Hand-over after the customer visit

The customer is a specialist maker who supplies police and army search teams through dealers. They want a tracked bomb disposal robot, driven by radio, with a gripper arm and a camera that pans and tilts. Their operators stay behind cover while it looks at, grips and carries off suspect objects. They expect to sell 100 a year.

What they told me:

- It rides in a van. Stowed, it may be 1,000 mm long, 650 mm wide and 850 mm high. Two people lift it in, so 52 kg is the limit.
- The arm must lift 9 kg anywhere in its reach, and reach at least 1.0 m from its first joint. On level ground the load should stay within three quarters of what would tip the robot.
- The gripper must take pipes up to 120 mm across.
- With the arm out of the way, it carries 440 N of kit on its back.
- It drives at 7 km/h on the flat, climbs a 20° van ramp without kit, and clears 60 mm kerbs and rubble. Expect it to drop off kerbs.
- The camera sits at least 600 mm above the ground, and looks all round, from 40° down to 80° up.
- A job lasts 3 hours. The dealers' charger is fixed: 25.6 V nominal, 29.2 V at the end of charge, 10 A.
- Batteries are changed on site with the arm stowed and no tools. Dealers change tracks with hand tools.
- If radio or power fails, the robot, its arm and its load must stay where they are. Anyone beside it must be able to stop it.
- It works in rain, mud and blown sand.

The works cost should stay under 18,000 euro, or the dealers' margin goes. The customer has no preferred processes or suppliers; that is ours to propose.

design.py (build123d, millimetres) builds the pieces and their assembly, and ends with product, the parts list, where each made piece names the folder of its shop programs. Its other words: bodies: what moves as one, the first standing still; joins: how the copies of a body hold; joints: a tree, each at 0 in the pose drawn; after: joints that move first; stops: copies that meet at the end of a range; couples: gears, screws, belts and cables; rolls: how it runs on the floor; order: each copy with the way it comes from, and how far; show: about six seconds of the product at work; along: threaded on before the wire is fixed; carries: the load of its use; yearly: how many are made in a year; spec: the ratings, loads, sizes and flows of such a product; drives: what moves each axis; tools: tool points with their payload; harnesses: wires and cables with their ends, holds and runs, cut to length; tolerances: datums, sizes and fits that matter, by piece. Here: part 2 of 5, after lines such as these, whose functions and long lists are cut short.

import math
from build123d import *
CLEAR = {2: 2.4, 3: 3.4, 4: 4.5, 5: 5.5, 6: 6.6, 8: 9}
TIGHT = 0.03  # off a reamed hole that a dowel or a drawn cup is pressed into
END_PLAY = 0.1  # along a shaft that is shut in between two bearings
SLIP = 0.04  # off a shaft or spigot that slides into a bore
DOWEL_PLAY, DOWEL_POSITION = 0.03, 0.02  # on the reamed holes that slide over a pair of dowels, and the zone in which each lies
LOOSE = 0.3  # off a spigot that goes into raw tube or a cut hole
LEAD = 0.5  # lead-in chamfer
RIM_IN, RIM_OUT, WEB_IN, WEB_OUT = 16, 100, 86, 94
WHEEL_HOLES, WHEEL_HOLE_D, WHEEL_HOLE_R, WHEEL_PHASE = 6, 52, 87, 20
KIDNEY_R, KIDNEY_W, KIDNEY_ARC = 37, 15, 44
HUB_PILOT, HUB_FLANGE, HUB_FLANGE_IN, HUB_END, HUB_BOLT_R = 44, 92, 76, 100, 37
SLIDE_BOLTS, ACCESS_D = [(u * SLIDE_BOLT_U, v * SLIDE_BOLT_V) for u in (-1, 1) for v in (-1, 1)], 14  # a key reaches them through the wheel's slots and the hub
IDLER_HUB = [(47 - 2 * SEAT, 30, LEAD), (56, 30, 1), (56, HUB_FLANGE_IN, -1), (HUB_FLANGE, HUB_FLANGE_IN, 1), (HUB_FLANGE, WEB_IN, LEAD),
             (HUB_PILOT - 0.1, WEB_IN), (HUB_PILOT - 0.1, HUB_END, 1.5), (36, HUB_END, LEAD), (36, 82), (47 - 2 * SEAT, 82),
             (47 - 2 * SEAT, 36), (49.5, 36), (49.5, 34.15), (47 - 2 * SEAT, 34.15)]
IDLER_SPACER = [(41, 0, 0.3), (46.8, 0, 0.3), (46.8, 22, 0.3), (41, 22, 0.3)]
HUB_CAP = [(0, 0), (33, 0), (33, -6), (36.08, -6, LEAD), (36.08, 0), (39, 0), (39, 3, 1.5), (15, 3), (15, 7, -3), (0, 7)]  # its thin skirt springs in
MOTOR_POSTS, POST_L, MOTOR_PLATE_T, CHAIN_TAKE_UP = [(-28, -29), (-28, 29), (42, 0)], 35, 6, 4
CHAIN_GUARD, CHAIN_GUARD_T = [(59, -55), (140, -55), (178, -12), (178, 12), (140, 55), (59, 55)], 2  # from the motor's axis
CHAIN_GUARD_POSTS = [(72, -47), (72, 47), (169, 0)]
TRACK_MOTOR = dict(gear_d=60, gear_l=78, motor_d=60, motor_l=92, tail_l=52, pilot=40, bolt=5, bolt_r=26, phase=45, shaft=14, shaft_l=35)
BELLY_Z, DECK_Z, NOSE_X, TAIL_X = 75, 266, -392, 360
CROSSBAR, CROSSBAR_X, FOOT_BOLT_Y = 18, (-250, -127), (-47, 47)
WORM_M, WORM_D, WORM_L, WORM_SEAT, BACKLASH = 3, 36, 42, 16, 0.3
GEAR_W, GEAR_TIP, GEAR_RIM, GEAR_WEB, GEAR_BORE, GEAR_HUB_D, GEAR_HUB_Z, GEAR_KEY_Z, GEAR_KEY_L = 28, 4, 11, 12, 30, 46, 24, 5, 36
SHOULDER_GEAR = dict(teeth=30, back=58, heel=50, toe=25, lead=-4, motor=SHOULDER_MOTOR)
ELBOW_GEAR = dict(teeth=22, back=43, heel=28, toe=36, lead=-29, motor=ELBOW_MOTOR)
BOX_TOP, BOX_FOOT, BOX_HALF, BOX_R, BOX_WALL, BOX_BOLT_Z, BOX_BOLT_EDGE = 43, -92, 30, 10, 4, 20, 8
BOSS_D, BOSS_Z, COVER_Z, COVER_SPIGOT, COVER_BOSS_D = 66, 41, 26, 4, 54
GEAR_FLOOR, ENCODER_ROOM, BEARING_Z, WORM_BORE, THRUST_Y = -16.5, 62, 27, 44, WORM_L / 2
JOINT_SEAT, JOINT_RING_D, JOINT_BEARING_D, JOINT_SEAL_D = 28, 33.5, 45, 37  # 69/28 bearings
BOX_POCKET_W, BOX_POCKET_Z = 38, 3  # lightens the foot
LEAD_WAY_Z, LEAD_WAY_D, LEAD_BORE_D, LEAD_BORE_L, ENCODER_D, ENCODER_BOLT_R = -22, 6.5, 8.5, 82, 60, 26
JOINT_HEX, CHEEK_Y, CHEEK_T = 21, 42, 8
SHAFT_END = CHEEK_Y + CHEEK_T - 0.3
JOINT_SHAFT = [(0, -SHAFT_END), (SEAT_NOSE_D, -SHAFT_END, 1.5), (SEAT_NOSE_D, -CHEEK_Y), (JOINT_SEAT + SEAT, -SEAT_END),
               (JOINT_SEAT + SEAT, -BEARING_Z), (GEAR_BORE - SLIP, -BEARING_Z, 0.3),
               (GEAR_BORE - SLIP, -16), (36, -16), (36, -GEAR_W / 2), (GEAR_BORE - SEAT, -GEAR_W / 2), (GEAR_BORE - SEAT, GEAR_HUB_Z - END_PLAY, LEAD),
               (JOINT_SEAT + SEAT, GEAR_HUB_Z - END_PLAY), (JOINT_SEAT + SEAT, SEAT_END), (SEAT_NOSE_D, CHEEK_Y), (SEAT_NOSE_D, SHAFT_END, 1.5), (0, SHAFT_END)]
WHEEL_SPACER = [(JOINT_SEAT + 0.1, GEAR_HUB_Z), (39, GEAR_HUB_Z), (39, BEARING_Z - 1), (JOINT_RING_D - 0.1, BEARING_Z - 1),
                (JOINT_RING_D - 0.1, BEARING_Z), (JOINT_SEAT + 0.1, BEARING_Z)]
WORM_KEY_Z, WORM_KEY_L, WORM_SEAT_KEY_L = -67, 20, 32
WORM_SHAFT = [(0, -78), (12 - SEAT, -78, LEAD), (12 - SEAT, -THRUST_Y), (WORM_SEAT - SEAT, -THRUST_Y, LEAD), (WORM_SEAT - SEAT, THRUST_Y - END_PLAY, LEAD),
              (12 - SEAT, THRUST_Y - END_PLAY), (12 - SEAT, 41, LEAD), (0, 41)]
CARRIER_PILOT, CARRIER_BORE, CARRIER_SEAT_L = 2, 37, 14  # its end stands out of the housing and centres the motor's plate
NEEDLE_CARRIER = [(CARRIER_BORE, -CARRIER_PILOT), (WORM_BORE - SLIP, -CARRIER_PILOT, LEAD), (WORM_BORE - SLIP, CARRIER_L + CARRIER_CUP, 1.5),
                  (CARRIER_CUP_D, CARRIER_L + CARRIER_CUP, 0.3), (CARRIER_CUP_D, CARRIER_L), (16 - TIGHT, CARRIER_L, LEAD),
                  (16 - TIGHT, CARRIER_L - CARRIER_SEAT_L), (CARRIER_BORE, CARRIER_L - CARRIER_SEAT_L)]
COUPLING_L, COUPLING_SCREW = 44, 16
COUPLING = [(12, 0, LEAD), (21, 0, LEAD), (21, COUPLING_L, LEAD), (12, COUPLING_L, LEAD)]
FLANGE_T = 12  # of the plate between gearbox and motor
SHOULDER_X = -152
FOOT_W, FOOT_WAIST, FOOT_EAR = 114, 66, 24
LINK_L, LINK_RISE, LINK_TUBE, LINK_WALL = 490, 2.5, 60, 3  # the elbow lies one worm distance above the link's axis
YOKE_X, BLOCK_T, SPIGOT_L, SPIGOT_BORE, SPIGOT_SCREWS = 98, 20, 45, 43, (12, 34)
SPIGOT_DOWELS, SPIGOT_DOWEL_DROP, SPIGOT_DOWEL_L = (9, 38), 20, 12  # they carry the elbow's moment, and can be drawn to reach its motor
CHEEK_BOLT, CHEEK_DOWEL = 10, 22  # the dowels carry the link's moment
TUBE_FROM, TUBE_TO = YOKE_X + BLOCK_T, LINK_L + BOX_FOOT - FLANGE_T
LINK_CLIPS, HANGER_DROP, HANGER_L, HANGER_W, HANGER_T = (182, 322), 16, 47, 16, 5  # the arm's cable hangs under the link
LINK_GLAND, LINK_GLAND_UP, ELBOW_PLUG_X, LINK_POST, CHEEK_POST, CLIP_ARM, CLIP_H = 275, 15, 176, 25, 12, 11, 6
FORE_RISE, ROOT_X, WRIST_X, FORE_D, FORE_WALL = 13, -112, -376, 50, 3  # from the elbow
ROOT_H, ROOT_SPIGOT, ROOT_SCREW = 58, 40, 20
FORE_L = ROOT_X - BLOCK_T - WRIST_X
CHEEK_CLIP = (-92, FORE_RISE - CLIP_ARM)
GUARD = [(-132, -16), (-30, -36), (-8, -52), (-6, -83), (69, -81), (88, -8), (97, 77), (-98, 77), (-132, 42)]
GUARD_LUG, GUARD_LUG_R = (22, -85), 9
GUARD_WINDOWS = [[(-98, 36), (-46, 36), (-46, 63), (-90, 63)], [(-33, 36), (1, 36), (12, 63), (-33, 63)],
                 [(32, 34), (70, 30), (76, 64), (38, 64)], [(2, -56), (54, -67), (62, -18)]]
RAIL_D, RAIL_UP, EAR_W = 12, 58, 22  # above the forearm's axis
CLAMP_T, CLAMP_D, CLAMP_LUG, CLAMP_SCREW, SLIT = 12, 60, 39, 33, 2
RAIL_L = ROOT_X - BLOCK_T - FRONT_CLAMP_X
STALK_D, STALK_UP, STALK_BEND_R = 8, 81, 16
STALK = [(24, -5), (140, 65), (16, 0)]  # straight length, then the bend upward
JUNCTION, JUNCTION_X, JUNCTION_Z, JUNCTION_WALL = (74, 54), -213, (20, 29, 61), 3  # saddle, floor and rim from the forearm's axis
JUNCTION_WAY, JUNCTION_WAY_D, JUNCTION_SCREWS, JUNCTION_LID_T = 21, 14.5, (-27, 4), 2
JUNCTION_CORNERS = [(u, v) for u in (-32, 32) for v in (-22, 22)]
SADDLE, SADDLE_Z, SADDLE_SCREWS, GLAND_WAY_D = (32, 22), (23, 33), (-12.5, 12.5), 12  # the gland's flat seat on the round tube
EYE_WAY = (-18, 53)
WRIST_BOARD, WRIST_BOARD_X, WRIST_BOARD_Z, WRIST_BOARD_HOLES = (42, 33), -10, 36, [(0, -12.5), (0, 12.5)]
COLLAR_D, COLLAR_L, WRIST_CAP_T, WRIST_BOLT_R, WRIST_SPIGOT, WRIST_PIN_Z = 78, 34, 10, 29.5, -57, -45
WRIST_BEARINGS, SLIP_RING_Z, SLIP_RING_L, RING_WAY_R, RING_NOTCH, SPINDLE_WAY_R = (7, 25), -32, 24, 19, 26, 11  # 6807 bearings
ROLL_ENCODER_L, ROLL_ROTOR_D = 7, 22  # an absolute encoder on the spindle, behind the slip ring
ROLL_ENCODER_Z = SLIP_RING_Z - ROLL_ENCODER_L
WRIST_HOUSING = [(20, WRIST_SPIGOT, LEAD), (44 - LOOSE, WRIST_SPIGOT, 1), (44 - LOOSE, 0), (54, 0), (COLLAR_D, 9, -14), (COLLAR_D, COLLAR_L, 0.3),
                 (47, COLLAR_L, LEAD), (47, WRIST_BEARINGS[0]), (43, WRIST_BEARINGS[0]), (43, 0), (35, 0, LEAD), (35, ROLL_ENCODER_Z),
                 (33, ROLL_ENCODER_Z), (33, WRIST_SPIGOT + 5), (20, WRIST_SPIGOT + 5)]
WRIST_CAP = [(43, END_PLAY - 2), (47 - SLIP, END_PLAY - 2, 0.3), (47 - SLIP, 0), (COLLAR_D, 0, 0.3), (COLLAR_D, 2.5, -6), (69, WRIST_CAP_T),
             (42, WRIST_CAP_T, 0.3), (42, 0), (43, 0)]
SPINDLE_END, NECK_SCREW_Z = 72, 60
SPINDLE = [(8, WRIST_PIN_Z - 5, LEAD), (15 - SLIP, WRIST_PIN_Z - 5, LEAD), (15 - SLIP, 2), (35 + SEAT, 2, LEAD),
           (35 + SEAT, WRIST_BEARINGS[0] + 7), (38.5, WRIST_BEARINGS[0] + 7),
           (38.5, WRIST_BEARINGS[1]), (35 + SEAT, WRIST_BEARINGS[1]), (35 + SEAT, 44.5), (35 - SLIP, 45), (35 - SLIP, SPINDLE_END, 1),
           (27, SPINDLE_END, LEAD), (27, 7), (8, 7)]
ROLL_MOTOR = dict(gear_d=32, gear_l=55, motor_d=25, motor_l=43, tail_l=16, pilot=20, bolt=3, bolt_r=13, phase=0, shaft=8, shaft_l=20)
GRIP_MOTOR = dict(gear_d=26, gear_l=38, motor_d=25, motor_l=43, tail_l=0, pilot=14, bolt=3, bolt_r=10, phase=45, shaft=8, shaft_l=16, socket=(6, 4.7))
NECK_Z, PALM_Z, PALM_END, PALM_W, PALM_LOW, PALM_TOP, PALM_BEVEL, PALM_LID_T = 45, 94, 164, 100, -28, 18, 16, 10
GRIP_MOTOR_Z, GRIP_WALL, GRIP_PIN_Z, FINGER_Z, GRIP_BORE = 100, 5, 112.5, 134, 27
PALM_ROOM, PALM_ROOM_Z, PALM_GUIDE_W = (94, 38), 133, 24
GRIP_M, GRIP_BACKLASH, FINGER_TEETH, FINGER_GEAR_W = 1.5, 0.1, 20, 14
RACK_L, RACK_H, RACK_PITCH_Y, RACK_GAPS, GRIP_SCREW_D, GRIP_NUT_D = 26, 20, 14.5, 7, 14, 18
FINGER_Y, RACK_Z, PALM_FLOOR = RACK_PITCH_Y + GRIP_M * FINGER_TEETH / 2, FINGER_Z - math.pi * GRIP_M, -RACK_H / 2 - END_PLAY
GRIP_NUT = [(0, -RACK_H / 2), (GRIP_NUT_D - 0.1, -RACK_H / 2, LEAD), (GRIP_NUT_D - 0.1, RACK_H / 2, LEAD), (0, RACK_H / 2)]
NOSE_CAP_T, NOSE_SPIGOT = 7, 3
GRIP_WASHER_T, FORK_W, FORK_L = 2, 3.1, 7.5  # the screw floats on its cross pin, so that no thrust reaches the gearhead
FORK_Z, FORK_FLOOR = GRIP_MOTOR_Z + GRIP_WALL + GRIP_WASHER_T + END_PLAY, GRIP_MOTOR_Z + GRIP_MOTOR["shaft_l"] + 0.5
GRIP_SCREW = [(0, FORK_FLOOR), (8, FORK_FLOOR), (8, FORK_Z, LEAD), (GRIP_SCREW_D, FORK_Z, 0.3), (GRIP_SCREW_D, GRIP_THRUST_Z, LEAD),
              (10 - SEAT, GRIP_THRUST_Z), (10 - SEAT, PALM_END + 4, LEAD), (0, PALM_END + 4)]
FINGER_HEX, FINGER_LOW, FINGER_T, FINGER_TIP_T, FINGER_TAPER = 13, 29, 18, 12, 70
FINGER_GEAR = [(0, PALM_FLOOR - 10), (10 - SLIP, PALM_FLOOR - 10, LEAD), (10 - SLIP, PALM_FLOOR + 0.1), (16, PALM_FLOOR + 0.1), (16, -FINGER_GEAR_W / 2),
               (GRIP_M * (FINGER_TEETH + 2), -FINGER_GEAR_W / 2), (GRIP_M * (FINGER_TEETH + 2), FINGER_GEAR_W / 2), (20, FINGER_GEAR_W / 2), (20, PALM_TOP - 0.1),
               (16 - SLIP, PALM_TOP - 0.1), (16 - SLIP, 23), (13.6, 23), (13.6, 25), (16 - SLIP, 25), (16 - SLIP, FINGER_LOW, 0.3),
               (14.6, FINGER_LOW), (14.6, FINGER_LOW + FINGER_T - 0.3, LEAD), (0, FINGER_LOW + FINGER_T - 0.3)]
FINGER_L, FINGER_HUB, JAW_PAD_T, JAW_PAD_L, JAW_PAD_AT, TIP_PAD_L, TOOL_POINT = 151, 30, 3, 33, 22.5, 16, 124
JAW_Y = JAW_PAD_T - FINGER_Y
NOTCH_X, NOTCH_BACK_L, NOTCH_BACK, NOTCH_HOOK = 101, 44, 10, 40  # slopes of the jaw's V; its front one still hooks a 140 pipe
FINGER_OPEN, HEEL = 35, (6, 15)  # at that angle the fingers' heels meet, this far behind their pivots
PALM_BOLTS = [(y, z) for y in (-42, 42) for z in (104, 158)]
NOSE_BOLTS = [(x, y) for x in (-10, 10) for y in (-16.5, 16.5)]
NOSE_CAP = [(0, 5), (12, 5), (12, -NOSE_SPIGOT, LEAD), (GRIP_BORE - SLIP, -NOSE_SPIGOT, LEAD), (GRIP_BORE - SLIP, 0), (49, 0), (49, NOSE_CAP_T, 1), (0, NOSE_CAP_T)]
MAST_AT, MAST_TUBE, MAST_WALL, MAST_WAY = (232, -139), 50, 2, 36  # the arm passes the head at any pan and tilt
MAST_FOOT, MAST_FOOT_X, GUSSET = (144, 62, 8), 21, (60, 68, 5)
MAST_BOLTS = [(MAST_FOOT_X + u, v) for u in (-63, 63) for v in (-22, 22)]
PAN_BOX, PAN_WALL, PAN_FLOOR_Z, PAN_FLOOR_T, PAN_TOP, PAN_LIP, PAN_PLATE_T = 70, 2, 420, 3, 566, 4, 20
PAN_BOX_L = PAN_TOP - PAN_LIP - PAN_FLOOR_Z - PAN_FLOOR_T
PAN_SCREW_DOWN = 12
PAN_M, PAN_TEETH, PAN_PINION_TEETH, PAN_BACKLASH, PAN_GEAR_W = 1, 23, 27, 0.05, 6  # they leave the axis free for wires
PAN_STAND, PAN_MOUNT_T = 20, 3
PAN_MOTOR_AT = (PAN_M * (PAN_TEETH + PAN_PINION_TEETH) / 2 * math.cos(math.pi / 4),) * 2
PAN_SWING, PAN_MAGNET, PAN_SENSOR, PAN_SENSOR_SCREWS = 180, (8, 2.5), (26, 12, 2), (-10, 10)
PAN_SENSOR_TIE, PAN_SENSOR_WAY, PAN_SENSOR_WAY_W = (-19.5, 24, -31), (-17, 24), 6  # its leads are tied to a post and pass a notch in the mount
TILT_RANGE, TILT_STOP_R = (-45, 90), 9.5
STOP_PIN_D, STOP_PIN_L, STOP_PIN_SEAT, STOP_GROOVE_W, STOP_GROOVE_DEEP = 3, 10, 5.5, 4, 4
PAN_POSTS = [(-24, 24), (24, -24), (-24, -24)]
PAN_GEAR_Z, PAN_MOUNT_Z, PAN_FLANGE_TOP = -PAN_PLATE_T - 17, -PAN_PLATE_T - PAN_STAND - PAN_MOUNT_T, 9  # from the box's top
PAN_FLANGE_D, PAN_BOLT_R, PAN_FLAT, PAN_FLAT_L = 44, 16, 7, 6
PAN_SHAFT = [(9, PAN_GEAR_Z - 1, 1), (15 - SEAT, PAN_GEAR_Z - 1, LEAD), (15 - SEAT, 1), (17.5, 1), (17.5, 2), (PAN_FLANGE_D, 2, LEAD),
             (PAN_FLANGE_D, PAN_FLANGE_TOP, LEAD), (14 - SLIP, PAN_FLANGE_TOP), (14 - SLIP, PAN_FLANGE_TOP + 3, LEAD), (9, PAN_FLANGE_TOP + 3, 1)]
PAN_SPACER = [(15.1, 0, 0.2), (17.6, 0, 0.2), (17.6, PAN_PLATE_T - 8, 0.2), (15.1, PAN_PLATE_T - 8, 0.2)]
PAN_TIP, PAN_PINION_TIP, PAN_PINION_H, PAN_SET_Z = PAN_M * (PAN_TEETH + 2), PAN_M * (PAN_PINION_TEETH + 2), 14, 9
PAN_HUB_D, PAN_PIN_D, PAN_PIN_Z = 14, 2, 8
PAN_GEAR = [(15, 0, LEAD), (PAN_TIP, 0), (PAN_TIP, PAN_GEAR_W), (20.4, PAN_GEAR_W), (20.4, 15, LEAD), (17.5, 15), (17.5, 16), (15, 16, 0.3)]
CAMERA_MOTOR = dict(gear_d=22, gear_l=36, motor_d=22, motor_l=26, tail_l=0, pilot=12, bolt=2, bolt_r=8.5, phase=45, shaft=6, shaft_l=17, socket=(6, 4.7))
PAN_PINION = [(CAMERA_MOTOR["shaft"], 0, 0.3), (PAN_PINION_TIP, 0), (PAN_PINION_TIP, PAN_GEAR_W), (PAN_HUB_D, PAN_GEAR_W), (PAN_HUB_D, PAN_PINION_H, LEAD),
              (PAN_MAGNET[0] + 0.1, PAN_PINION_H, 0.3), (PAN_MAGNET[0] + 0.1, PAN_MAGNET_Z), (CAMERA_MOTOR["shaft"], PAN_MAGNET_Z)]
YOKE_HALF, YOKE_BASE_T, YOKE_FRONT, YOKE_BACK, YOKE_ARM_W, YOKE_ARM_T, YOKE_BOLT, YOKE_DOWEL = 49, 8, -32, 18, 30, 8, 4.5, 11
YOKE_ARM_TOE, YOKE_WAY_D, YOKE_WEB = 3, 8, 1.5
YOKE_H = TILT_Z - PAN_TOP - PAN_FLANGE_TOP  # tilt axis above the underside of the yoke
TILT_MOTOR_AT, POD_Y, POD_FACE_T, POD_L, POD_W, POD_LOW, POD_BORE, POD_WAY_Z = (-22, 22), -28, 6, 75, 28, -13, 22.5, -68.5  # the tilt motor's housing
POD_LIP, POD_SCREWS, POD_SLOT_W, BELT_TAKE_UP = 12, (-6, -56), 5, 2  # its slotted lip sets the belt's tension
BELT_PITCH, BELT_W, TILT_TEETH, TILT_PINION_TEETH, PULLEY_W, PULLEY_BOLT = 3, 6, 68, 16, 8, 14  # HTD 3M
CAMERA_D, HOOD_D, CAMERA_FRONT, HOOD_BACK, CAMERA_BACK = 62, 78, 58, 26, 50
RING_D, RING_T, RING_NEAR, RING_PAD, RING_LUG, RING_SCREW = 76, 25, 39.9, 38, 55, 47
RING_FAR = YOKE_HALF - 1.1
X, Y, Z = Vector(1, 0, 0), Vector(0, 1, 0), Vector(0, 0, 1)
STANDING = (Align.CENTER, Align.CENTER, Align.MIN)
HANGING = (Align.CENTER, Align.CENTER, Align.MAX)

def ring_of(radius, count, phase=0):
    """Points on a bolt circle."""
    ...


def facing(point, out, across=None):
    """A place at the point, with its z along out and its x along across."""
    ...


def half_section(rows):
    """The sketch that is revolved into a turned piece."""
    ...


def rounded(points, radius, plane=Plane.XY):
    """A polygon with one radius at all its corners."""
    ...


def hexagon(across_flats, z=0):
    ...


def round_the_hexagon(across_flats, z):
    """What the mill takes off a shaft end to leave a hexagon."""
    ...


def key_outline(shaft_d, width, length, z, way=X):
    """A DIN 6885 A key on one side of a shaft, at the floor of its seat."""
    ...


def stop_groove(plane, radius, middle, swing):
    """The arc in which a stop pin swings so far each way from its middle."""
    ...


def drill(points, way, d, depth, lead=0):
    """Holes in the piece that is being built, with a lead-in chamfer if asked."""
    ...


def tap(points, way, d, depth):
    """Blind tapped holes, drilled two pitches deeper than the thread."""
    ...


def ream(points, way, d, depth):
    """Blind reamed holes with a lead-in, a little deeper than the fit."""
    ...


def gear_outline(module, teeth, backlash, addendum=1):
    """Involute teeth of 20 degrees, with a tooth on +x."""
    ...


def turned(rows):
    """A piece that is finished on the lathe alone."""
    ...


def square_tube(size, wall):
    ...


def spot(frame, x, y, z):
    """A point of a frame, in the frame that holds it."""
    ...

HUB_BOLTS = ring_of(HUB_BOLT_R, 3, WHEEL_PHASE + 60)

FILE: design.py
def make_idler_hub():
    with BuildPart() as hub:
        revolve(half_section(IDLER_HUB), Axis.Z)
        drill([(x, y, HUB_FLANGE_IN) for x, y in ring_of(KIDNEY_R, 3, WHEEL_PHASE)], Z, ACCESS_D, WEB_IN - HUB_FLANGE_IN)
        drill([(x, y, HUB_FLANGE_IN) for x, y in HUB_BOLTS], Z, 8, WEB_IN - HUB_FLANGE_IN)  # M8
    return hub.part


def make_idler_spacer():
    return turned(IDLER_SPACER)


def make_hub_cap():
    return turned(HUB_CAP)


def motor_bolts(motor):
    return ring_of(motor["bolt_r"], 4, motor["phase"])


def make_motor_plate():
    """Its slots tension the chain"""
    with BuildPart() as plate:
        with BuildSketch():
            add(rounded([(-40, -38), (54, -38), (54, 38), (-40, 38)], 8))
            Circle((TRACK_MOTOR["pilot"] + LOOSE) / 2, mode=Mode.SUBTRACT)
            with Locations(MOTOR_POSTS):
                SlotCenterToCenter(CHAIN_TAKE_UP, CLEAR[5], mode=Mode.SUBTRACT)
            with Locations(motor_bolts(TRACK_MOTOR)):
                Circle(CLEAR[5] / 2, mode=Mode.SUBTRACT)
        extrude(amount=MOTOR_PLATE_T)
    return plate.part


def make_chain_guard():
    """Keeps wires and fingers out of the chain, and its oil off the board"""
    with BuildPart() as guard:
        extrude(rounded(CHAIN_GUARD, 8), CHAIN_GUARD_T, dir=Z)
        drill([(u, v, 0) for u, v in CHAIN_GUARD_POSTS], Z, CLEAR[5], CHAIN_GUARD_T)
    return guard.part


# ================================================================ worm gearbox
def worm_x(gear):
    return -(WORM_D + WORM_M * gear["teeth"]) / 2


def gear_room(gear):
    return WORM_M * gear["teeth"] + 2 * GEAR_TIP + 2


def cover_bolts(gear):
    return ring_of(gear_room(gear) / 2 + 5.5, 4, 45)


def foot_ends(gear):
    """Toe and heel of a housing's foot, from the worm's axis."""
    return -gear["toe"] - BOX_BOLT_EDGE, gear["heel"] - worm_x(gear)


def box_bolts(gear):
    """The bolts in a housing's foot, from the worm's axis."""
    toe, heel = foot_ends(gear)
    return [(u, s * BOX_BOLT_Z) for u in (toe + BOX_BOLT_EDGE, heel - BOX_BOLT_EDGE) for s in (-1, 1)]


def deck_bolts(gear):
    """The shoulder's toe bolts pass through the deck too, and hold it to the foot beside motor hole and rest post"""
    return box_bolts(gear)[:2] if gear is SHOULDER_GEAR else []


def sunk_bolts(gear):
    """The other bolts have their heads in the motor's plate."""
    return [bolt for bolt in box_bolts(gear) if bolt not in deck_bolts(gear)]


def joint_housing(gear):
    worm, room, back, heel = worm_x(gear), gear_room(gear), gear["back"], gear["heel"]
    front, toe, crown = worm - WORM_BORE / 2 - BOX_WALL, worm + foot_ends(gear)[0], room / 2 + BOX_WALL
    top = [(back, crown), (worm + 24, crown), (worm + 15, BOX_TOP)] if crown > BOX_TOP else [(back, BOX_TOP)]
    with BuildPart() as housing:
        with BuildSketch() as outline:
            Polygon((toe, BOX_FOOT), (heel, BOX_FOOT), (heel, BOX_FOOT + 22), (back, -BOX_TOP - 6), *top,
                    (front, BOX_TOP), (front, BOX_FOOT + 18 + front - toe), (toe, BOX_FOOT + 18), align=None)
            fillet(outline.vertices().filter_by_position(Axis.Y, BOX_FOOT + 1, room), BOX_R)
        extrude(amount=COVER_Z)
        extrude(outline.sketch, -BOX_HALF)
        Cylinder(BOSS_D / 2, BOSS_Z, align=HANGING)
        seat = [(0, 0, COVER_Z)]
        drill(seat, -Z, room, COVER_Z - GEAR_FLOOR, LEAD)
        drill(seat, -Z, ENCODER_ROOM, COVER_Z + BEARING_Z)
        drill([(0, 0, -BEARING_Z)], -Z, JOINT_BEARING_D, 9, LEAD)
        drill([(0, 0, -BOSS_Z)], Z, JOINT_SEAL_D, BOSS_Z, LEAD)
        tap([(x, y, COVER_Z) for x, y in cover_bolts(gear)], -Z, 4, 8)
        tap([(0, s * ENCODER_BOLT_R, -BEARING_Z) for s in (-1, 1)], -Z, 3, 7)
        worm_axis = [(worm, BOX_FOOT, 0)]
        drill(worm_axis, Y, WORM_BORE, THRUST_Y + 9 - BOX_FOOT, LEAD)
        drill(worm_axis, Y, 16 - TIGHT, BOX_TOP - BOX_FOOT)  # BK1210 needle bearing
        for u, v in box_bolts(gear):
            tap([(worm + u, BOX_FOOT, v)], Y, 6, 16 if (u, v) in deck_bolts(gear) else 14)
        with BuildSketch(Plane.XZ.offset(-BOX_FOOT)):
            start = worm + WORM_BORE / 2 + BOX_WALL
            with Locations((start, BOX_POCKET_Z)):
                RectangleRounded(heel - BOX_BOLT_EDGE - 5 - start, BOX_POCKET_W, 9, align=(Align.MIN, Align.CENTER))
        extrude(amount=BOX_FOOT + crown, mode=Mode.SUBTRACT)
        drill([(gear["lead"], BOX_FOOT, LEAD_WAY_Z)], Y, LEAD_BORE_D, LEAD_BORE_L)
        with Locations(facing((gear["lead"], BOX_FOOT + LEAD_BORE_L, LEAD_WAY_Z), Y)):
            Cone(LEAD_BORE_D / 2, 0, 0.3 * LEAD_BORE_D, align=STANDING, mode=Mode.SUBTRACT)  # the drill's point
    return housing.part


def make_shoulder_housing():
    return joint_housing(SHOULDER_GEAR)


def make_elbow_housing():
    return joint_housing(ELBOW_GEAR)


def joint_cover(gear):
    room = gear_room(gear)
    with BuildPart() as cover:
        with BuildSketch(Plane.XY.offset(COVER_Z)):
            RectangleRounded(room + 2 * BOX_WALL, room + 2 * BOX_WALL, room // 3)
        extrude(amount=BOX_HALF - COVER_Z)
        with Locations((0, 0, COVER_Z)):
            Cylinder(COVER_BOSS_D / 2, BOSS_Z - COVER_Z, align=STANDING)
            Cylinder(room / 2 - SLIP, COVER_SPIGOT, align=HANGING)
        drill([(0, 0, 0)], Z, room - 2 * BOX_WALL, COVER_Z)
        drill([(0, 0, COVER_Z)], Z, JOINT_BEARING_D, BEARING_Z + 9 + END_PLAY - COVER_Z, LEAD)
        drill([(0, 0, BOSS_Z)], -Z, JOINT_SEAL_D, BOSS_Z, LEAD)
        drill([(x, y, COVER_Z) for x, y in cover_bolts(gear)], Z, CLEAR[4], BOX_HALF)
    return cover.part


def make_shoulder_cover():
    return joint_cover(SHOULDER_GEAR)


def make_elbow_cover():
    return joint_cover(ELBOW_GEAR)


def make_worm_shaft():
    with BuildPart() as shaft:
        revolve(half_section(WORM_SHAFT), Axis.Z)
        extrude(key_outline(12, 4, WORM_KEY_L, WORM_KEY_Z), 4, mode=Mode.SUBTRACT)
        extrude(key_outline(WORM_SEAT, 5, WORM_SEAT_KEY_L, 0), 5, mode=Mode.SUBTRACT)
    return shaft.part


def make_joint_shaft():
    with BuildPart() as shaft:
        revolve(half_section(JOINT_SHAFT), Axis.Z)
        for side in (-1, 1):
            extrude(round_the_hexagon(JOINT_HEX, side * CHEEK_Y), CHEEK_T, dir=Z * side, mode=Mode.SUBTRACT)
            tap([(0, 0, side * SHAFT_END)], Z * -side, 8, 19)
            extrude(key_outline(GEAR_BORE, 8, GEAR_KEY_L, GEAR_KEY_Z, X * side), 8, mode=Mode.SUBTRACT)
    return shaft.part


def make_wheel_spacer():
    return turned(WHEEL_SPACER)


def make_needle_carrier():
    return turned(NEEDLE_CARRIER)


def make_coupling():
    with BuildPart() as coupling:
        revolve(half_section(COUPLING), Axis.Z)
        Box(7.8, 4, COUPLING_L, align=(Align.MIN, Align.CENTER, Align.MIN), mode=Mode.SUBTRACT)  # DIN 6885 keyway
        drill([(0, 0, COUPLING_SCREW)], -X, 4, 11)  # M4
    return coupling.part


def motor_screw_seat(motor):
    """How deep the heads of an arm motor's screws bear, clear of the needle carrier."""
    return CARRIER_PILOT + motor["bolt"] + 0.5


def gearbox_face(gear):
    """What a gearbox and its motor need in a plate: the worm's axis is z, the gearbox stands on z = 0."""
    motor = gear["motor"]
    drill([(0, 0, -FLANGE_T)], Z, motor["pilot"], 2.5, LEAD)
    drill([(0, 0, 0)], -Z, WORM_BORE, CARRIER_PILOT, LEAD)
    drill([(0, 0, 0)], -Z, 23, FLANGE_T)
    screws = [(x, y, 0) for x, y in motor_bolts(motor)]
    drill(screws, -Z, CLEAR[motor["bolt"]], FLANGE_T)
    drill(screws, -Z, 2 * motor["bolt"], motor_screw_seat(motor))
    drill([(u, v, 0) for u, v in box_bolts(gear)], -Z, CLEAR[6], FLANGE_T)
    drill([(u, v, -5) for u, v in sunk_bolts(gear)], -Z, 11, FLANGE_T)
    drill([(gear["lead"] - worm_x(gear), -LEAD_WAY_Z, 0)], -Z, LEAD_WAY_D, FLANGE_T + SPIGOT_L)  # it comes out inside the hull or the link


# ================================================================ arm
FOOT_EARS = [SHOULDER_X - worm_x(SHOULDER_GEAR) - x for x in CROSSBAR_X]


def make_shoulder_foot():
    """x runs forward from the worm's axis."""
    toe = foot_ends(SHOULDER_GEAR)[0]
    with BuildPart() as foot:
        with BuildSketch() as outline:
            with Locations((toe, 0)):
                Rectangle(max(FOOT_EARS) - toe, FOOT_WAIST, align=(Align.MIN, Align.CENTER))
            with Locations([(x, 0) for x in FOOT_EARS]):
                Rectangle(FOOT_EAR, FOOT_W)
            fillet(outline.vertices(), 9)
        extrude(amount=-FLANGE_T)
        gearbox_face(SHOULDER_GEAR)
        drill([(x, y, 0) for x in FOOT_EARS for y in FOOT_BOLT_Y], -Z, CLEAR[8], FLANGE_T)
    return foot.part


SPIGOT_W = LINK_TUBE - 2 * LINK_WALL - LOOSE


def link_spigot(z):
    """The square plug that enters the link tube, from z downward, with its M5 holes."""
    with BuildSketch(Plane.XY.offset(z)) as outline:
        RectangleRounded(SPIGOT_W, SPIGOT_W, 3)
    extrude(outline.sketch, -SPIGOT_L)
    drill([(0, 0, z - SPIGOT_L)], Z, SPIGOT_BORE, SPIGOT_L, LEAD)
    drill([(0, -SPIGOT_W / 2, z - depth) for depth in SPIGOT_SCREWS], Y, 5, SPIGOT_W)


def make_elbow_adapter():
    toe, heel = foot_ends(ELBOW_GEAR)
    with BuildPart() as adapter:
        with Locations((toe, 0, 0)):
            Box(heel - toe, 2 * BOX_HALF, FLANGE_T, align=(Align.MIN, Align.CENTER, Align.MAX))
        link_spigot(-FLANGE_T)
        gearbox_face(ELBOW_GEAR)
        for side in (-1, 1):
            seats = [(-SPIGOT_DOWEL_DROP, side * SPIGOT_W / 2, -FLANGE_T - depth) for depth in SPIGOT_DOWELS]
            ream(seats, Y * -side, 6 - TIGHT, SPIGOT_DOWEL_L - LINK_WALL)
    return adapter.part


def cheek_seats():
    """Two M8 holes and two dowel holes in each end of a block that lies between two cheeks."""
    for side in (-1, 1):
        tap([(s * CHEEK_BOLT, side * CHEEK_Y, -BLOCK_T / 2) for s in (-1, 1)], Y * -side, 8, 15)
        ream([(s * CHEEK_DOWEL, side * CHEEK_Y, -BLOCK_T / 2) for s in (-1, 1)], Y * -side, 6 - TIGHT, 9)


def make_link_yoke():
    with BuildPart() as yoke:
        Box(LINK_TUBE, 2 * CHEEK_Y, BLOCK_T, align=HANGING)
        link_spigot(-BLOCK_T)
        drill([(0, 0, -BLOCK_T)], Z, SPIGOT_BORE, BLOCK_T - 4)
        cheek_seats()
    return yoke.part


def make_link_tube():
    """z runs from the yoke to the elbow, and y to the robot's left."""
    length = TUBE_TO - TUBE_FROM
    with BuildPart() as tube:
        extrude(square_tube(LINK_TUBE, LINK_WALL), length)
        drill([(0, -LINK_TUBE / 2, z) for depth in SPIGOT_SCREWS for z in (depth, length - depth)], Y, CLEAR[5], LINK_TUBE)
        drill([(-HANGER_DROP, -LINK_TUBE / 2, x - TUBE_FROM) for x in LINK_CLIPS], Y, 7, LINK_WALL)  # M5 rivet nuts
        drill([(-SPIGOT_DOWEL_DROP, -LINK_TUBE / 2, length - depth) for depth in SPIGOT_DOWELS], Y, 6 + DOWEL_PLAY, LINK_TUBE)
        drill([(LINK_GLAND_UP, -LINK_TUBE / 2, LINK_GLAND - TUBE_FROM)], Y, 12, LINK_WALL)  # M12 x 1.5 gland
    return tube.part


def make_cable_hanger():
    with BuildPart() as hanger:
        with BuildSketch():
            SlotCenterPoint((HANGER_L / 2, 0), (HANGER_L, 0), HANGER_W)
        extrude(amount=HANGER_T)
        drill([(0, 0, 0)], Z, CLEAR[5], HANGER_T)
        drill([(HANGER_L, 0, 0)], Z, 5, HANGER_T)  # M5
    return hanger.part


def cheek_holes(x, y):
    """The hexagon on the joint's axis, and the screws and dowels of the block at x, y."""
    extrude(hexagon(JOINT_HEX), CHEEK_T, mode=Mode.SUBTRACT)
    drill([(x, y + s * CHEEK_BOLT, 0) for s in (-1, 1)], Z, CLEAR[8], CHEEK_T)
    drill([(x, y + s * CHEEK_DOWEL, 0) for s in (-1, 1)], Z, 6 + DOWEL_PLAY, CHEEK_T)


def make_shoulder_cheek():
    with BuildPart() as cheek:
        with BuildSketch() as outline:
            Circle(LINK_TUBE / 2)
            Rectangle(TUBE_FROM, LINK_TUBE, align=(Align.MIN, Align.CENTER))
            fillet(outline.vertices().group_by(Axis.X)[-1], 4)
        extrude(amount=CHEEK_T)
        cheek_holes(YOKE_X + BLOCK_T / 2, 0)
    return cheek.part


def make_elbow_cheek():
    front, r = ROOT_X - BLOCK_T, LINK_TUBE / 2
    low, high = FORE_RISE - ROOT_H / 2, FORE_RISE + ROOT_H / 2
    with BuildPart() as cheek:
        with BuildSketch() as outline:
            Polygon((front, low), (-80, low), (-20, -r), (0, -r), (0, r), (-20, r), (-80, high), (front, high), align=None)
            fillet(outline.vertices().filter_by_position(Axis.X, front, -1), 4)
            Circle(r)
        extrude(amount=CHEEK_T)
        cheek_holes(ROOT_X - BLOCK_T / 2, FORE_RISE)
        drill([(*CHEEK_CLIP, 0)], Z, 5, CHEEK_T)  # M5
    return cheek.part


def make_guard_cheek():
    """The elbow's left cheek, drawn out into an open frame round the joint."""
    with BuildPart() as cheek:
        extrude(rounded(GUARD, 8), CHEEK_T, dir=Z)
        with Locations(GUARD_LUG):
            Cylinder(GUARD_LUG_R, CHEEK_T, align=STANDING)
        fillet([edge for edge in cheek.edges().filter_by(Axis.Z) if edge.is_interior], 5)
        for window in GUARD_WINDOWS:
            extrude(rounded(window, 6), CHEEK_T, dir=Z, mode=Mode.SUBTRACT)
        cheek_holes(ROOT_X - BLOCK_T / 2, FORE_RISE)
    return cheek.part


def make_forearm_root():
    """x is up, and the spigot points to -z."""
    spigot_r = (FORE_D - 2 * FORE_WALL - LOOSE) / 2
    with BuildPart() as root:
        with BuildSketch() as outline:
            Rectangle(ROOT_H, 2 * CHEEK_Y)
            SlotCenterPoint((RAIL_UP / 2, 0), (RAIL_UP, 0), EAR_W)
            fillet([v for v in outline.vertices() if abs(v.X - ROOT_H / 2) < 0.1 and abs(v.Y) < EAR_W], 9)
        extrude(amount=-BLOCK_T)
        Cylinder(spigot_r, BLOCK_T + ROOT_SPIGOT, align=HANGING)
        drill([(0, 0, -BLOCK_T - ROOT_SPIGOT)], Z, 32, BLOCK_T + ROOT_SPIGOT - 4, LEAD)
        for way in (X, Y, -X, -Y):
            drill([(0, 0, -BLOCK_T - ROOT_SCREW)], way, 5, FORE_D / 2)  # M5
        drill([(RAIL_UP, 0, 0)], -Z, CLEAR[6], BLOCK_T)
        drill([(RAIL_UP, 0, 0)], -Z, 11, BLOCK_T - 9)
        cheek_seats()
    return root.part


def make_forearm_tube():
    """z runs back from the wrist, and y to the robot's left."""
    box_z = JUNCTION_X - WRIST_X
    with BuildPart() as tube:
        Cylinder(FORE_D / 2, FORE_L, align=STANDING)
        drill([(0, 0, 0)], Z, FORE_D - 2 * FORE_WALL, FORE_L)
        for way in (X, Y, -X, -Y):
            drill([(0, 0, -WRIST_PIN_Z), (0, 0, FORE_L - ROOT_SCREW)], way, CLEAR[5], FORE_D)
        drill([(0, 0, box_z + JUNCTION_WAY)], Y, JUNCTION_WAY_D, FORE_D)
        drill([(0, 0, box_z + JUNCTION_WAY)], -Y, GLAND_WAY_D, FORE_D)
        drill([(0, 0, box_z + JUNCTION_WAY + u) for u in SADDLE_SCREWS], -Y, 3, FORE_D)  # M3
        drill([(0, 0, box_z + u) for u in JUNCTION_SCREWS], Y, 3, FORE_D)  # M3
    return tube.part


def clamp_blank(top):
    """A slit ring on the forearm with an arm up to top; x is up."""
    with BuildPart() as clamp:
        with BuildSketch() as outline:
            Circle(CLAMP_D / 2)
            with Locations(((top - CLAMP_LUG) / 2, 0)):
                RectangleRounded(top + CLAMP_LUG, EAR_W, 2)
            fillet([v for v in outline.vertices() if abs(v.center().length - CLAMP_D / 2) < 0.1 and v.X > 0 and abs(v.Y) > 1], 7)
            fillet([v for v in outline.vertices() if abs(v.center().length - CLAMP_D / 2) < 0.1 and v.X < 0 and abs(v.Y) > 1], 2.5)
            with Locations((-CLAMP_LUG, 0)):
                Rectangle(CLAMP_LUG, SLIT, mode=Mode.SUBTRACT)
        extrude(amount=CLAMP_T)
        drill([(0, 0, CLAMP_T)], -Z, FORE_D, CLAMP_T, LEAD)
        drill([(-CLAMP_SCREW, 0, CLAMP_T / 2)], -Y, CLEAR[4], EAR_W)
        drill([(-CLAMP_SCREW, 0, CLAMP_T / 2)], Y, 4, EAR_W)  # M4
    return clamp.part


STALK_TOP = STALK_UP + 10


def make_front_clamp():
    with BuildPart() as clamp:
        add(clamp_blank(STALK_TOP))
        drill([(RAIL_UP, 0, 0)], Z, CLEAR[6], CLAMP_T)
        drill([(STALK_UP, 0, 0)], Z, STALK_D + 0.1, CLAMP_T)
        drill([(STALK_UP, 0, CLAMP_T / 2)], X, 4, STALK_TOP)  # M4
    return clamp.part


def make_mid_clamp():
    with BuildPart() as clamp:
        add(clamp_blank(RAIL_UP + 10))
        drill([(RAIL_UP, 0, 0)], Z, RAIL_D + 0.2, CLAMP_T)
    return clamp.part


def make_rail():
    with BuildPart() as rail:
        Cylinder(RAIL_D / 2, RAIL_L, align=STANDING)
        tap([(0, 0, 0)], Z, 6, 15)
        tap([(0, 0, RAIL_L)], -Z, 6, 15)
    return rail.part


def stalk_path():
    """The stalk's centre line: it starts along z and bends toward x."""
    at, way = Vector(), Z
    with BuildLine(mode=Mode.PRIVATE) as path:
        for length, bend in STALK:
            at = Line(at, at + way * length) @ 1
            if bend:
                chord = 2 * STALK_BEND_R * math.sin(math.radians(abs(bend) / 2))
                at = TangentArc(at, at + way.rotate(Axis.Y, bend / 2) * chord, tangent=way) @ 1
                way = way.rotate(Axis.Y, bend)
    return path.wire(), facing(at, way, Y.cross(way) * -1)


def make_stalk():
    """Hardened to a spring temper; its tip is threaded M8 for the gripper camera."""
    with BuildPart() as stalk:
        with BuildSketch():
            Circle(STALK_D / 2)
        sweep(path=stalk_path()[0])
    return stalk.part


def make_junction_box():
    saddle, floor, rim = JUNCTION_Z
    with BuildPart() as box:
        with BuildSketch(Plane.XY.offset(saddle)):
            RectangleRounded(*JUNCTION, 5)
        extrude(amount=rim - saddle)
        drill([(-JUNCTION[0], 0, 0)], X, FORE_D, 2 * JUNCTION[0])
        with BuildSketch(Plane.XY.offset(floor)) as room:
            Rectangle(JUNCTION[0] - 2 * JUNCTION_WALL, JUNCTION[1] - 2 * JUNCTION_WALL)
            chamfer(room.vertices(), 9)
            fillet(room.vertices(), 5)
        extrude(amount=rim, mode=Mode.SUBTRACT)
        bosses = [(WRIST_BOARD_X + u, v, WRIST_BOARD_Z) for u, v in WRIST_BOARD_HOLES]
        with Locations(bosses):
            Cylinder(3, WRIST_BOARD_Z - floor, align=HANGING)
        tap(bosses, -Z, 3, 6)
        tap([(u, v, rim) for u, v in JUNCTION_CORNERS], -Z, 3, 8)
        drill([(JUNCTION_WAY, 0, floor)], -Z, JUNCTION_WAY_D, floor)
        drill([(u, 0, floor) for u in JUNCTION_SCREWS], -Z, CLEAR[3], floor)
        drill([(EYE_WAY[0], JUNCTION[1] / 2, EYE_WAY[1])], -Y, 5, JUNCTION_WALL)  # the camera's lead is potted in a grommet
    return box.part


def make_junction_lid():
    with BuildPart() as lid:
        with BuildSketch():
            RectangleRounded(*JUNCTION, 5)
        extrude(amount=JUNCTION_LID_T)
        drill([(u, v, 0) for u, v in JUNCTION_CORNERS], Z, CLEAR[3], JUNCTION_LID_T)
    return lid.part


def make_gland_saddle():
    """Its origin lies on the forearm's axis, which is x."""
    low, top = SADDLE_Z
    with BuildPart() as saddle:
        with BuildSketch(Plane.XY.offset(low)):
            Rectangle(*SADDLE)
        extrude(amount=top - low)
        fillet(saddle.edges().filter_by(Axis.X).group_by(Axis.Z)[-1], 2)
        drill([(-SADDLE[0], 0, 0)], X, FORE_D, 2 * SADDLE[0])
        drill([(0, 0, top)], -Z, 12, top)  # M12 x 1.5 gland
        drill([(u, 0, top) for u in SADDLE_SCREWS], -Z, CLEAR[3], top)
    return saddle.part


# ================================================================ wrist and gripper
RING_WAY, ENCODER_WAY = ring_of(RING_WAY_R, 4, -135)[:2]
STATOR_SCREWS = (ROLL_ENCODER_Z + ROLL_ENCODER_L / 2, SLIP_RING_Z + SLIP_RING_L / 2)

def make_wrist_housing():
    with BuildPart() as housing:
        revolve(half_section(WRIST_HOUSING), Axis.Z)
        tap([(x, y, COLLAR_L) for x, y in ring_of(WRIST_BOLT_R, 4, 45)], -Z, 4, 9)
        drill([(x, y, WRIST_SPIGOT) for x, y in motor_bolts(ROLL_MOTOR)], Z, CLEAR[3], 5)
        with BuildSketch(Plane.XY.offset(WRIST_SPIGOT)):  # notches for the leads of slip ring and encoder
            for way in (RING_WAY, ENCODER_WAY):
                SlotCenterPoint(Vector(way) * 1.2, Vector(way) * 0.95, 7)
        extrude(amount=RING_NOTCH, mode=Mode.SUBTRACT)
        for way in (X, Y, -X, -Y):
            drill([(0, 0, WRIST_PIN_Z)], way, 5, FORE_D / 2)  # M5; the cross pin goes in through one of them
        drill([(0, 0, z) for z in STATOR_SCREWS], X, 4, FORE_D / 2)  # M4
    return housing.part


def make_wrist_cap():
    with BuildPart() as cap:
        revolve(half_section(WRIST_CAP), Axis.Z)
        screws = [(x, y, WRIST_CAP_T) for x, y in ring_of(WRIST_BOLT_R, 4, 45)]
        drill(screws, -Z, CLEAR[4], WRIST_CAP_T)
        drill(screws, -Z, 8, 5)
    return cap.part


def make_wrist_spindle():
    with BuildPart() as spindle:
        revolve(half_section(SPINDLE), Axis.Z)
        drill([(-10, 0, WRIST_PIN_Z)], X, 3, 20)
        drill([(SPINDLE_WAY_R, 0, 0)], Z, 4, 8)
        for way in (X, Y, -X, -Y):
            drill([(0, 0, NECK_SCREW_Z)], way, 4, FORE_D / 2)  # M4
    return spindle.part


def make_palm():
    """The gripper's gear case, with the neck that holds its motor."""
    with BuildPart() as palm:
        with BuildSketch(Plane.XY.offset(PALM_Z)) as outline:
            with Locations((PALM_LOW, 0)):
                Rectangle(PALM_TOP - PALM_LOW, PALM_W, align=(Align.MIN, Align.CENTER))
            chamfer(outline.vertices().group_by(Axis.X)[0], PALM_BEVEL)
        extrude(amount=PALM_END - PALM_Z)
        with Locations((0, 0, NECK_Z)):
            Cylinder(FORE_D / 2, PALM_Z - NECK_Z, align=STANDING)
        drill([(0, 0, NECK_Z)], Z, 35, SPINDLE_END - NECK_Z, LEAD)
        drill([(0, 0, NECK_Z)], Z, GRIP_BORE, GRIP_MOTOR_Z - NECK_Z)
        drill([(0, 0, PALM_END)], -Z, GRIP_BORE, PALM_END - GRIP_MOTOR_Z - GRIP_WALL, LEAD)
        drill([(0, 0, GRIP_MOTOR_Z)], Z, GRIP_MOTOR["pilot"], GRIP_WALL / 2)
        drill([(0, 0, GRIP_MOTOR_Z)], Z, CLEAR[8], GRIP_WALL)
        drill([(x, y, GRIP_MOTOR_Z) for x, y in motor_bolts(GRIP_MOTOR)], Z, CLEAR[3], GRIP_WALL)
        with BuildSketch(Plane.YZ.offset(PALM_FLOOR)):  # room for the rack and both finger gears
            with Locations((0, PALM_ROOM_Z)):
                SlotOverall(*PALM_ROOM)
        extrude(amount=PALM_W, mode=Mode.SUBTRACT)
        ream([(PALM_FLOOR, s * FINGER_Y, FINGER_Z) for s in (-1, 1)], -X, 10, 11)
        drill([(PALM_TOP, 0, GRIP_PIN_Z)], -X, 6, PALM_TOP)  # way in for the screw's cross pin
        tap([(PALM_TOP, y, z) for y, z in PALM_BOLTS], -X, 4, 9)
        tap([(x, y, PALM_END) for x, y in NOSE_BOLTS], -Z, 4, 7.2)
        for way in (X, Y, -X, -Y):
            drill([(0, 0, NECK_SCREW_Z)], way, CLEAR[4], FORE_D / 2)
            drill([Z * NECK_SCREW_Z + way * 21.5], way, 8, 4)
    return palm.part


def make_palm_lid():
    """Its origin lies between the finger gears; x is forward."""
    back, front = PALM_Z + 0.5 - FINGER_Z, PALM_END - FINGER_Z
    with BuildPart() as lid:
        with BuildSketch():
            with Locations(((back + front) / 2, 0)):
                RectangleRounded(front - back, PALM_W, 2)
        extrude(amount=PALM_LID_T)
        with BuildSketch():  # keeps the rack from turning with the screw
            with Locations((PALM_ROOM_Z - FINGER_Z, 0)):
                RectangleRounded(PALM_ROOM[1] - LOOSE, PALM_GUIDE_W, 3)
        extrude(amount=-PALM_FLOOR - PALM_TOP)
        drill([(0, s * FINGER_Y, 0) for s in (-1, 1)], Z, 16, PALM_LID_T, LEAD)
        screws = [(z - FINGER_Z, y, PALM_LID_T) for y, z in PALM_BOLTS]
        drill(screws, -Z, CLEAR[4], PALM_LID_T)
        drill(screws, -Z, 8, 5)
    return lid.part


def make_nose_cap():
    with BuildPart() as cap:
        revolve(half_section(NOSE_CAP), Axis.Z)
        drill([(x, y, 0) for x, y in NOSE_BOLTS], Z, CLEAR[4], NOSE_CAP_T)
    return cap.part


def make_grip_screw():
    """Tr14 x 3, which locks itself."""
    with BuildPart() as screw:
        revolve(half_section(GRIP_SCREW), Axis.Z)
        with Locations((0, 0, FORK_Z)):
            Box(20, FORK_W, FORK_L, align=STANDING, mode=Mode.SUBTRACT)
    return screw.part


def make_grip_nut():
    with BuildPart() as nut:
        revolve(half_section(GRIP_NUT), Axis.Z)
        drill([(-GRIP_NUT_D / 2, 0, 0)], X, GRIP_SCREW_D, GRIP_NUT_D)  # Tr14 x 3
    return nut.part


def make_grip_rack():
    """x is forward."""
    pitch, slope = math.pi * GRIP_M, math.tan(math.radians(20))
    flank = [((pitch / 2 + GRIP_BACKLASH) / 2 + up * slope, up) for up in (-1.25 * GRIP_M, 1.25 * GRIP_M)]
    with BuildPart() as rack:
        with BuildSketch():
            Rectangle(RACK_L, 2 * (RACK_PITCH_Y + GRIP_M))
            with Locations([Rot(0, 0, turn) * Pos(0, RACK_PITCH_Y) for turn in (0, 180)]):
                with GridLocations(pitch, 0, RACK_GAPS, 1):
                    Polygon(*flank, *[(-x, y) for x, y in reversed(flank)], align=None, mode=Mode.SUBTRACT)
        extrude(amount=RACK_H / 2, both=True)
        drill([(0, 0, RACK_H / 2)], -Z, GRIP_NUT_D, RACK_H, LEAD)
        drill([(-RACK_L / 2, 0, 0)], X, GRIP_SCREW_D + 0.5, RACK_L)
    return rack.part


def make_finger_gear():
    """Pinion and finger shaft in one."""
    with BuildPart() as gear:
        revolve(half_section(FINGER_GEAR), Axis.Z)
        Cylinder(FINGER_Y, FINGER_GEAR_W, mode=Mode.SUBTRACT)
        extrude(gear_outline(GRIP_M, FINGER_TEETH, GRIP_BACKLASH), FINGER_GEAR_W / 2, both=True)
        extrude(round_the_hexagon(FINGER_HEX, FINGER_LOW), FINGER_T, mode=Mode.SUBTRACT)
        tap([(0, 0, FINGER_GEAR[-1][1])], -Z, 5, 11)
    return gear.part


NOTCH_WAYS = (-X.rotate(Axis.Z, NOTCH_BACK), X.rotate(Axis.Z, -NOTCH_HOOK))  # from the bottom of the jaw's V along its two faces


def make_finger():
    """The same either way up, so that one piece serves both sides."""
    heel = [Vector(-back, -FINGER_Y).rotate(Axis.Z, -FINGER_OPEN) for back in HEEL]
    notch = X * NOTCH_X
    jaw = [(FINGER_L, JAW_Y), notch + NOTCH_WAYS[1] * (JAW_Y / NOTCH_WAYS[1].Y), notch, notch + NOTCH_WAYS[0] * NOTCH_BACK_L]
    corners = [(-14, FINGER_HUB / 2), (NOTCH_X + 4, FINGER_HUB / 2), (FINGER_L, JAW_Y + 9), *jaw, (0, -FINGER_HUB / 2), *heel]
    with BuildPart() as finger:
        with BuildSketch() as outline:
            Polygon(*reversed(corners), align=None)
            fillet(outline.vertices().filter_by_position(Axis.X, heel[0].X + 1, NOTCH_X + 5), 12)
            for end in (0, -1):
                fillet(outline.vertices().group_by(Axis.X)[end], 1)
        extrude(amount=FINGER_T / 2, both=True)
        with BuildSketch(Plane.XZ):
            taper = [(-FINGER_HUB, FINGER_T / 2), (FINGER_TAPER, FINGER_T / 2), (FINGER_L + 1, FINGER_TIP_T / 2)]
            Polygon(*[(x, -z) for x, z in taper], *reversed(taper), align=None)
        extrude(amount=FINGER_HUB, both=True, mode=Mode.INTERSECT)
        extrude(hexagon(FINGER_HEX), FINGER_T, both=True, mode=Mode.SUBTRACT)
    return finger.part


def finger_pad(length):
    with BuildPart() as pad:
        with BuildSketch():
            RectangleRounded(length, FINGER_TIP_T, 2)
        extrude(amount=JAW_PAD_T)
    return pad.part


def make_jaw_pad():
    return finger_pad(JAW_PAD_L)


def make_tip_pad():
    return finger_pad(TIP_PAD_L)


# ================================================================ camera post
def make_mast_foot():
    with BuildPart() as foot:
        with BuildSketch():
            with Locations((MAST_FOOT_X, 0)):
                RectangleRounded(*MAST_FOOT[:2], 9)
            Circle(MAST_WAY / 2, mode=Mode.SUBTRACT)
        extrude(amount=MAST_FOOT[2])
        drill([(u, v, 0) for u, v in MAST_BOLTS], Z, CLEAR[5], MAST_FOOT[2])
    return foot.part


def make_mast_gusset():
    """Its heel is cut away to clear the weld round the tube."""
    length, height, thickness = GUSSET
    with BuildPart() as gusset:
        with BuildSketch():
            Polygon((6, 0), (length, 0), (length, 4), (4, height), (0, height), (0, 6), align=None)
        extrude(amount=thickness)
    return gusset.part


MAST_L = PAN_FLOOR_Z - DECK_Z - MAST_FOOT[2]


def make_mast_tube():
    with BuildPart() as tube:
        extrude(square_tube(MAST_TUBE, MAST_WALL), MAST_L)
    return tube.part


def make_pan_floor():
    with BuildPart() as floor:
        with BuildSketch():
            RectangleRounded(PAN_BOX, PAN_BOX, 1)
            RectangleRounded(MAST_TUBE - 8, MAST_TUBE - 8, 6, mode=Mode.SUBTRACT)
        extrude(amount=PAN_FLOOR_T)
    return floor.part


def make_pan_box():
    with BuildPart() as box:
        extrude(square_tube(PAN_BOX, PAN_WALL), PAN_BOX_L)
        for way in (X, Y, -X, -Y):
            drill([(0, 0, PAN_BOX_L + PAN_LIP - PAN_SCREW_DOWN)], way, CLEAR[4], PAN_BOX)
    return box.part


PAN_SENSOR_AT = facing((*PAN_MOTOR_AT, -PAN_PLATE_T), -Z, -X)  # from the box's top


def make_pan_plate():
    plug = PAN_BOX - 2 * PAN_WALL - LOOSE
    with BuildPart() as plate:
        with BuildSketch():
            RectangleRounded(PAN_BOX, PAN_BOX, 1)
        extrude(amount=-PAN_LIP)
        with BuildSketch():
            RectangleRounded(plug, plug, 3)
        extrude(amount=-PAN_PLATE_T)
        drill([(0, 0, 0)], -Z, 24, PAN_PLATE_T, 0.3)  # two F6802 bearings
        drill([(0, 0, -PAN_PLATE_T)], Z, 24, PAN_PLATE_T, 0.3)
        tap([(u, v, -PAN_PLATE_T) for u, v in PAN_POSTS], Z, 3, 8)
        tap([spot(PAN_SENSOR_AT, u, 0, 0) for u in PAN_SENSOR_SCREWS], Z, 2, 5)
        for way in (X, Y, -X, -Y):
            tap([way * plug / 2 - Z * PAN_SCREW_DOWN], -way, 4, 10)
    return plate.part


def make_pan_mount():
    with BuildPart() as mount:
        with BuildSketch():
            RectangleRounded(PAN_BOX - 7, PAN_BOX - 7, 4)
            SlotCenterPoint((PAN_SENSOR_WAY[0], PAN_BOX / 2), PAN_SENSOR_WAY, PAN_SENSOR_WAY_W, mode=Mode.SUBTRACT)
        extrude(amount=PAN_MOUNT_T)
        drill([(0, 0, 0)], Z, 18, PAN_MOUNT_T)
        drill([(*PAN_MOTOR_AT, 0)], Z, CAMERA_MOTOR["pilot"], PAN_MOUNT_T)
        drill([(PAN_MOTOR_AT[0] + u, PAN_MOTOR_AT[1] + v, 0) for u, v in motor_bolts(CAMERA_MOTOR)[1::2]], Z, CLEAR[2], PAN_MOUNT_T)
        drill([(u, v, 0) for u, v in PAN_POSTS], Z, CLEAR[3], PAN_MOUNT_T)
    return mount.part


def make_pan_shaft():
    with BuildPart() as shaft:
        revolve(half_section(PAN_SHAFT), Axis.Z)
        drill([(u, v, 0) for u, v in ring_of(PAN_BOLT_R, 2, 45)], Z, 4, PAN_FLANGE_TOP)  # M4
        with Locations((PAN_FLAT + 1, 0, PAN_GEAR_Z + PAN_SET_Z)):  # flat for the gear's set screw
            Box(2, 15, PAN_FLAT_L, mode=Mode.SUBTRACT)
    return shaft.part


def make_pan_spacer():
    return turned(PAN_SPACER)


def pan_wheel(rows, teeth):
    with BuildPart() as gear:
        revolve(half_section(rows), Axis.Z)
        with BuildSketch():
            Circle(PAN_TIP)
            add(gear_outline(PAN_M, teeth, PAN_BACKLASH), mode=Mode.SUBTRACT)
        extrude(amount=PAN_GEAR_W, mode=Mode.SUBTRACT)
    return gear.part


def make_pan_gear():
    with BuildPart() as gear:
        add(pan_wheel(PAN_GEAR, PAN_TEETH))
        drill([(0, 0, PAN_SET_Z)], X, 3, PAN_TIP)  # M3
    return gear.part


def make_pan_pinion():
    with BuildPart() as pinion:
        add(pan_wheel(PAN_PINION, PAN_PINION_TEETH))
        drill([(-PAN_HUB_D / 2, 0, PAN_PIN_Z)], X, PAN_PIN_D, PAN_HUB_D)
    return pinion.part


def make_yoke_base():
    with BuildPart() as base:
        with Locations((YOKE_FRONT, 0, 0)):
            Box(YOKE_BACK - YOKE_FRONT, 2 * YOKE_HALF, YOKE_BASE_T, align=(Align.MIN, Align.CENTER, Align.MIN))
        fillet(base.edges().filter_by(Axis.Z), 2)
        drill([(0, 0, 0)], Z, 14, YOKE_BASE_T - YOKE_WEB, LEAD)
        drill([(0, 0, 0)], Z, YOKE_WAY_D, YOKE_BASE_T)  # the wires are potted in a grommet, which keeps rain out of the post
        drill([(u, v, 0) for u, v in ring_of(PAN_BOLT_R, 2, 90)], Z, CLEAR[4], YOKE_BASE_T)
        tap([(YOKE_FRONT, POD_Y - z, YOKE_BASE_T / 2) for z in POD_SCREWS], X, 4, 10)
        for side in (-1, 1):
            tap([(s * YOKE_BOLT, side * YOKE_HALF, YOKE_BASE_T / 2) for s in (-1, 1)], Y * -side, 4, 10)
            ream([(s * YOKE_DOWEL, side * YOKE_HALF, YOKE_BASE_T / 2) for s in (-1, 1)], Y * -side, STOP_PIN_D - TIGHT, STOP_PIN_SEAT)
    return base.part


TILT_STOP_AT = ring_of(TILT_STOP_R, 1, sum(TILT_RANGE) / 2 - 90)[0]


def make_yoke_arm():
    with BuildPart() as arm:
        with BuildSketch() as outline:
            Circle(YOKE_ARM_W / 2)
            Rectangle(YOKE_ARM_W, YOKE_H + YOKE_ARM_TOE, align=(Align.CENTER, Align.MAX))
            fillet(outline.vertices().group_by(Axis.Y)[0], 1.5)
        extrude(amount=YOKE_ARM_T)
        drill([(0, 0, 0)], Z, 10, YOKE_ARM_T)  # flanged bush
        drill([(s * YOKE_BOLT, YOKE_BASE_T / 2 - YOKE_H, 0) for s in (-1, 1)], Z, CLEAR[4], YOKE_ARM_T)
        drill([(s * YOKE_DOWEL, YOKE_BASE_T / 2 - YOKE_H, 0) for s in (-1, 1)], Z, STOP_PIN_D + DOWEL_PLAY, YOKE_ARM_T)
        drill([(*TILT_STOP_AT, 0)], Z, STOP_PIN_D - TIGHT, YOKE_ARM_T)  # the right arm takes the stop pin
    return arm.part


POD_SCREW_Y = YOKE_BASE_T / 2 - TILT_MOTOR_AT[1]


def make_tilt_housing():
    """Shuts the tilt motor in; z is the motor's axis, and y is up."""
    half, lip = POD_W / 2, YOKE_FRONT - TILT_MOTOR_AT[0]
    with BuildPart() as housing:
        with BuildSketch(Plane.XY.offset(-POD_L)) as outline:
            Polygon((-half, POD_LOW - POD_LIP), (lip, POD_LOW - POD_LIP), (lip, POD_LOW), (half, POD_LOW), (half, half), (-half, half), align=None)
            fillet(outline.vertices().group_by(Axis.Y)[-1], 10)
        extrude(amount=POD_L + POD_FACE_T)
        drill([(0, 0, -POD_L)], Z, POD_BORE, POD_L, LEAD)
        drill([(0, 0, POD_FACE_T)], -Z, CAMERA_MOTOR["pilot"], POD_FACE_T, LEAD)  # pilot and shaft seal
        drill([(0, s * CAMERA_MOTOR["bolt_r"], 0) for s in (-1, 1)], Z, CLEAR[2], POD_FACE_T)
        drill([(0, 0, POD_WAY_Z)], X, 3.5, half)  # the lead is potted here
        with BuildSketch(Plane.YZ.offset(-half)):
            with Locations([(POD_SCREW_Y, z) for z in POD_SCREWS]):
                SlotCenterToCenter(BELT_TAKE_UP, POD_SLOT_W)
        extrude(amount=half + lip, mode=Mode.SUBTRACT)
    return housing.part


def make_camera_ring():
    """Clamps the zoom camera: z forward, x up, the pulley on -y."""
    with BuildPart() as ring:
        with BuildSketch() as outline:
            Circle(RING_D / 2)
            with Locations((0, (RING_FAR - RING_NEAR) / 2)):
                Rectangle(RING_PAD, RING_FAR + RING_NEAR)
            RectangleRounded(RING_LUG, EAR_W, 3, align=(Align.MIN, Align.CENTER))
            fillet([v for v in outline.vertices() if abs(v.center().length - RING_D / 2) < 0.1], 4.5)
            with Locations((RING_LUG, 0)):
                Rectangle(RING_LUG, SLIT, mode=Mode.SUBTRACT)
        extrude(amount=RING_T / 2, both=True)
        drill([(0, 0, RING_T / 2)], -Z, CAMERA_D, RING_T, LEAD)
        drill([(0, -RING_D, 0)], Y, 8 - TIGHT, 2 * RING_D)  # trunnion pins
        groove = stop_groove(Plane.XZ.offset(-RING_FAR), TILT_STOP_R, 180, (TILT_RANGE[1] - TILT_RANGE[0]) / 2)
        extrude(groove, STOP_GROOVE_DEEP, dir=-Y, mode=Mode.SUBTRACT)
        tap([(s * PULLEY_BOLT, -RING_NEAR, 0) for s in (-1, 1)], Y, 3, 7)
        drill([(RING_SCREW, 0, 0)], -Y, CLEAR[4], EAR_W)
        drill([(RING_SCREW, 0, 0)], Y, 4, EAR_W)  # M4
    return ring.part
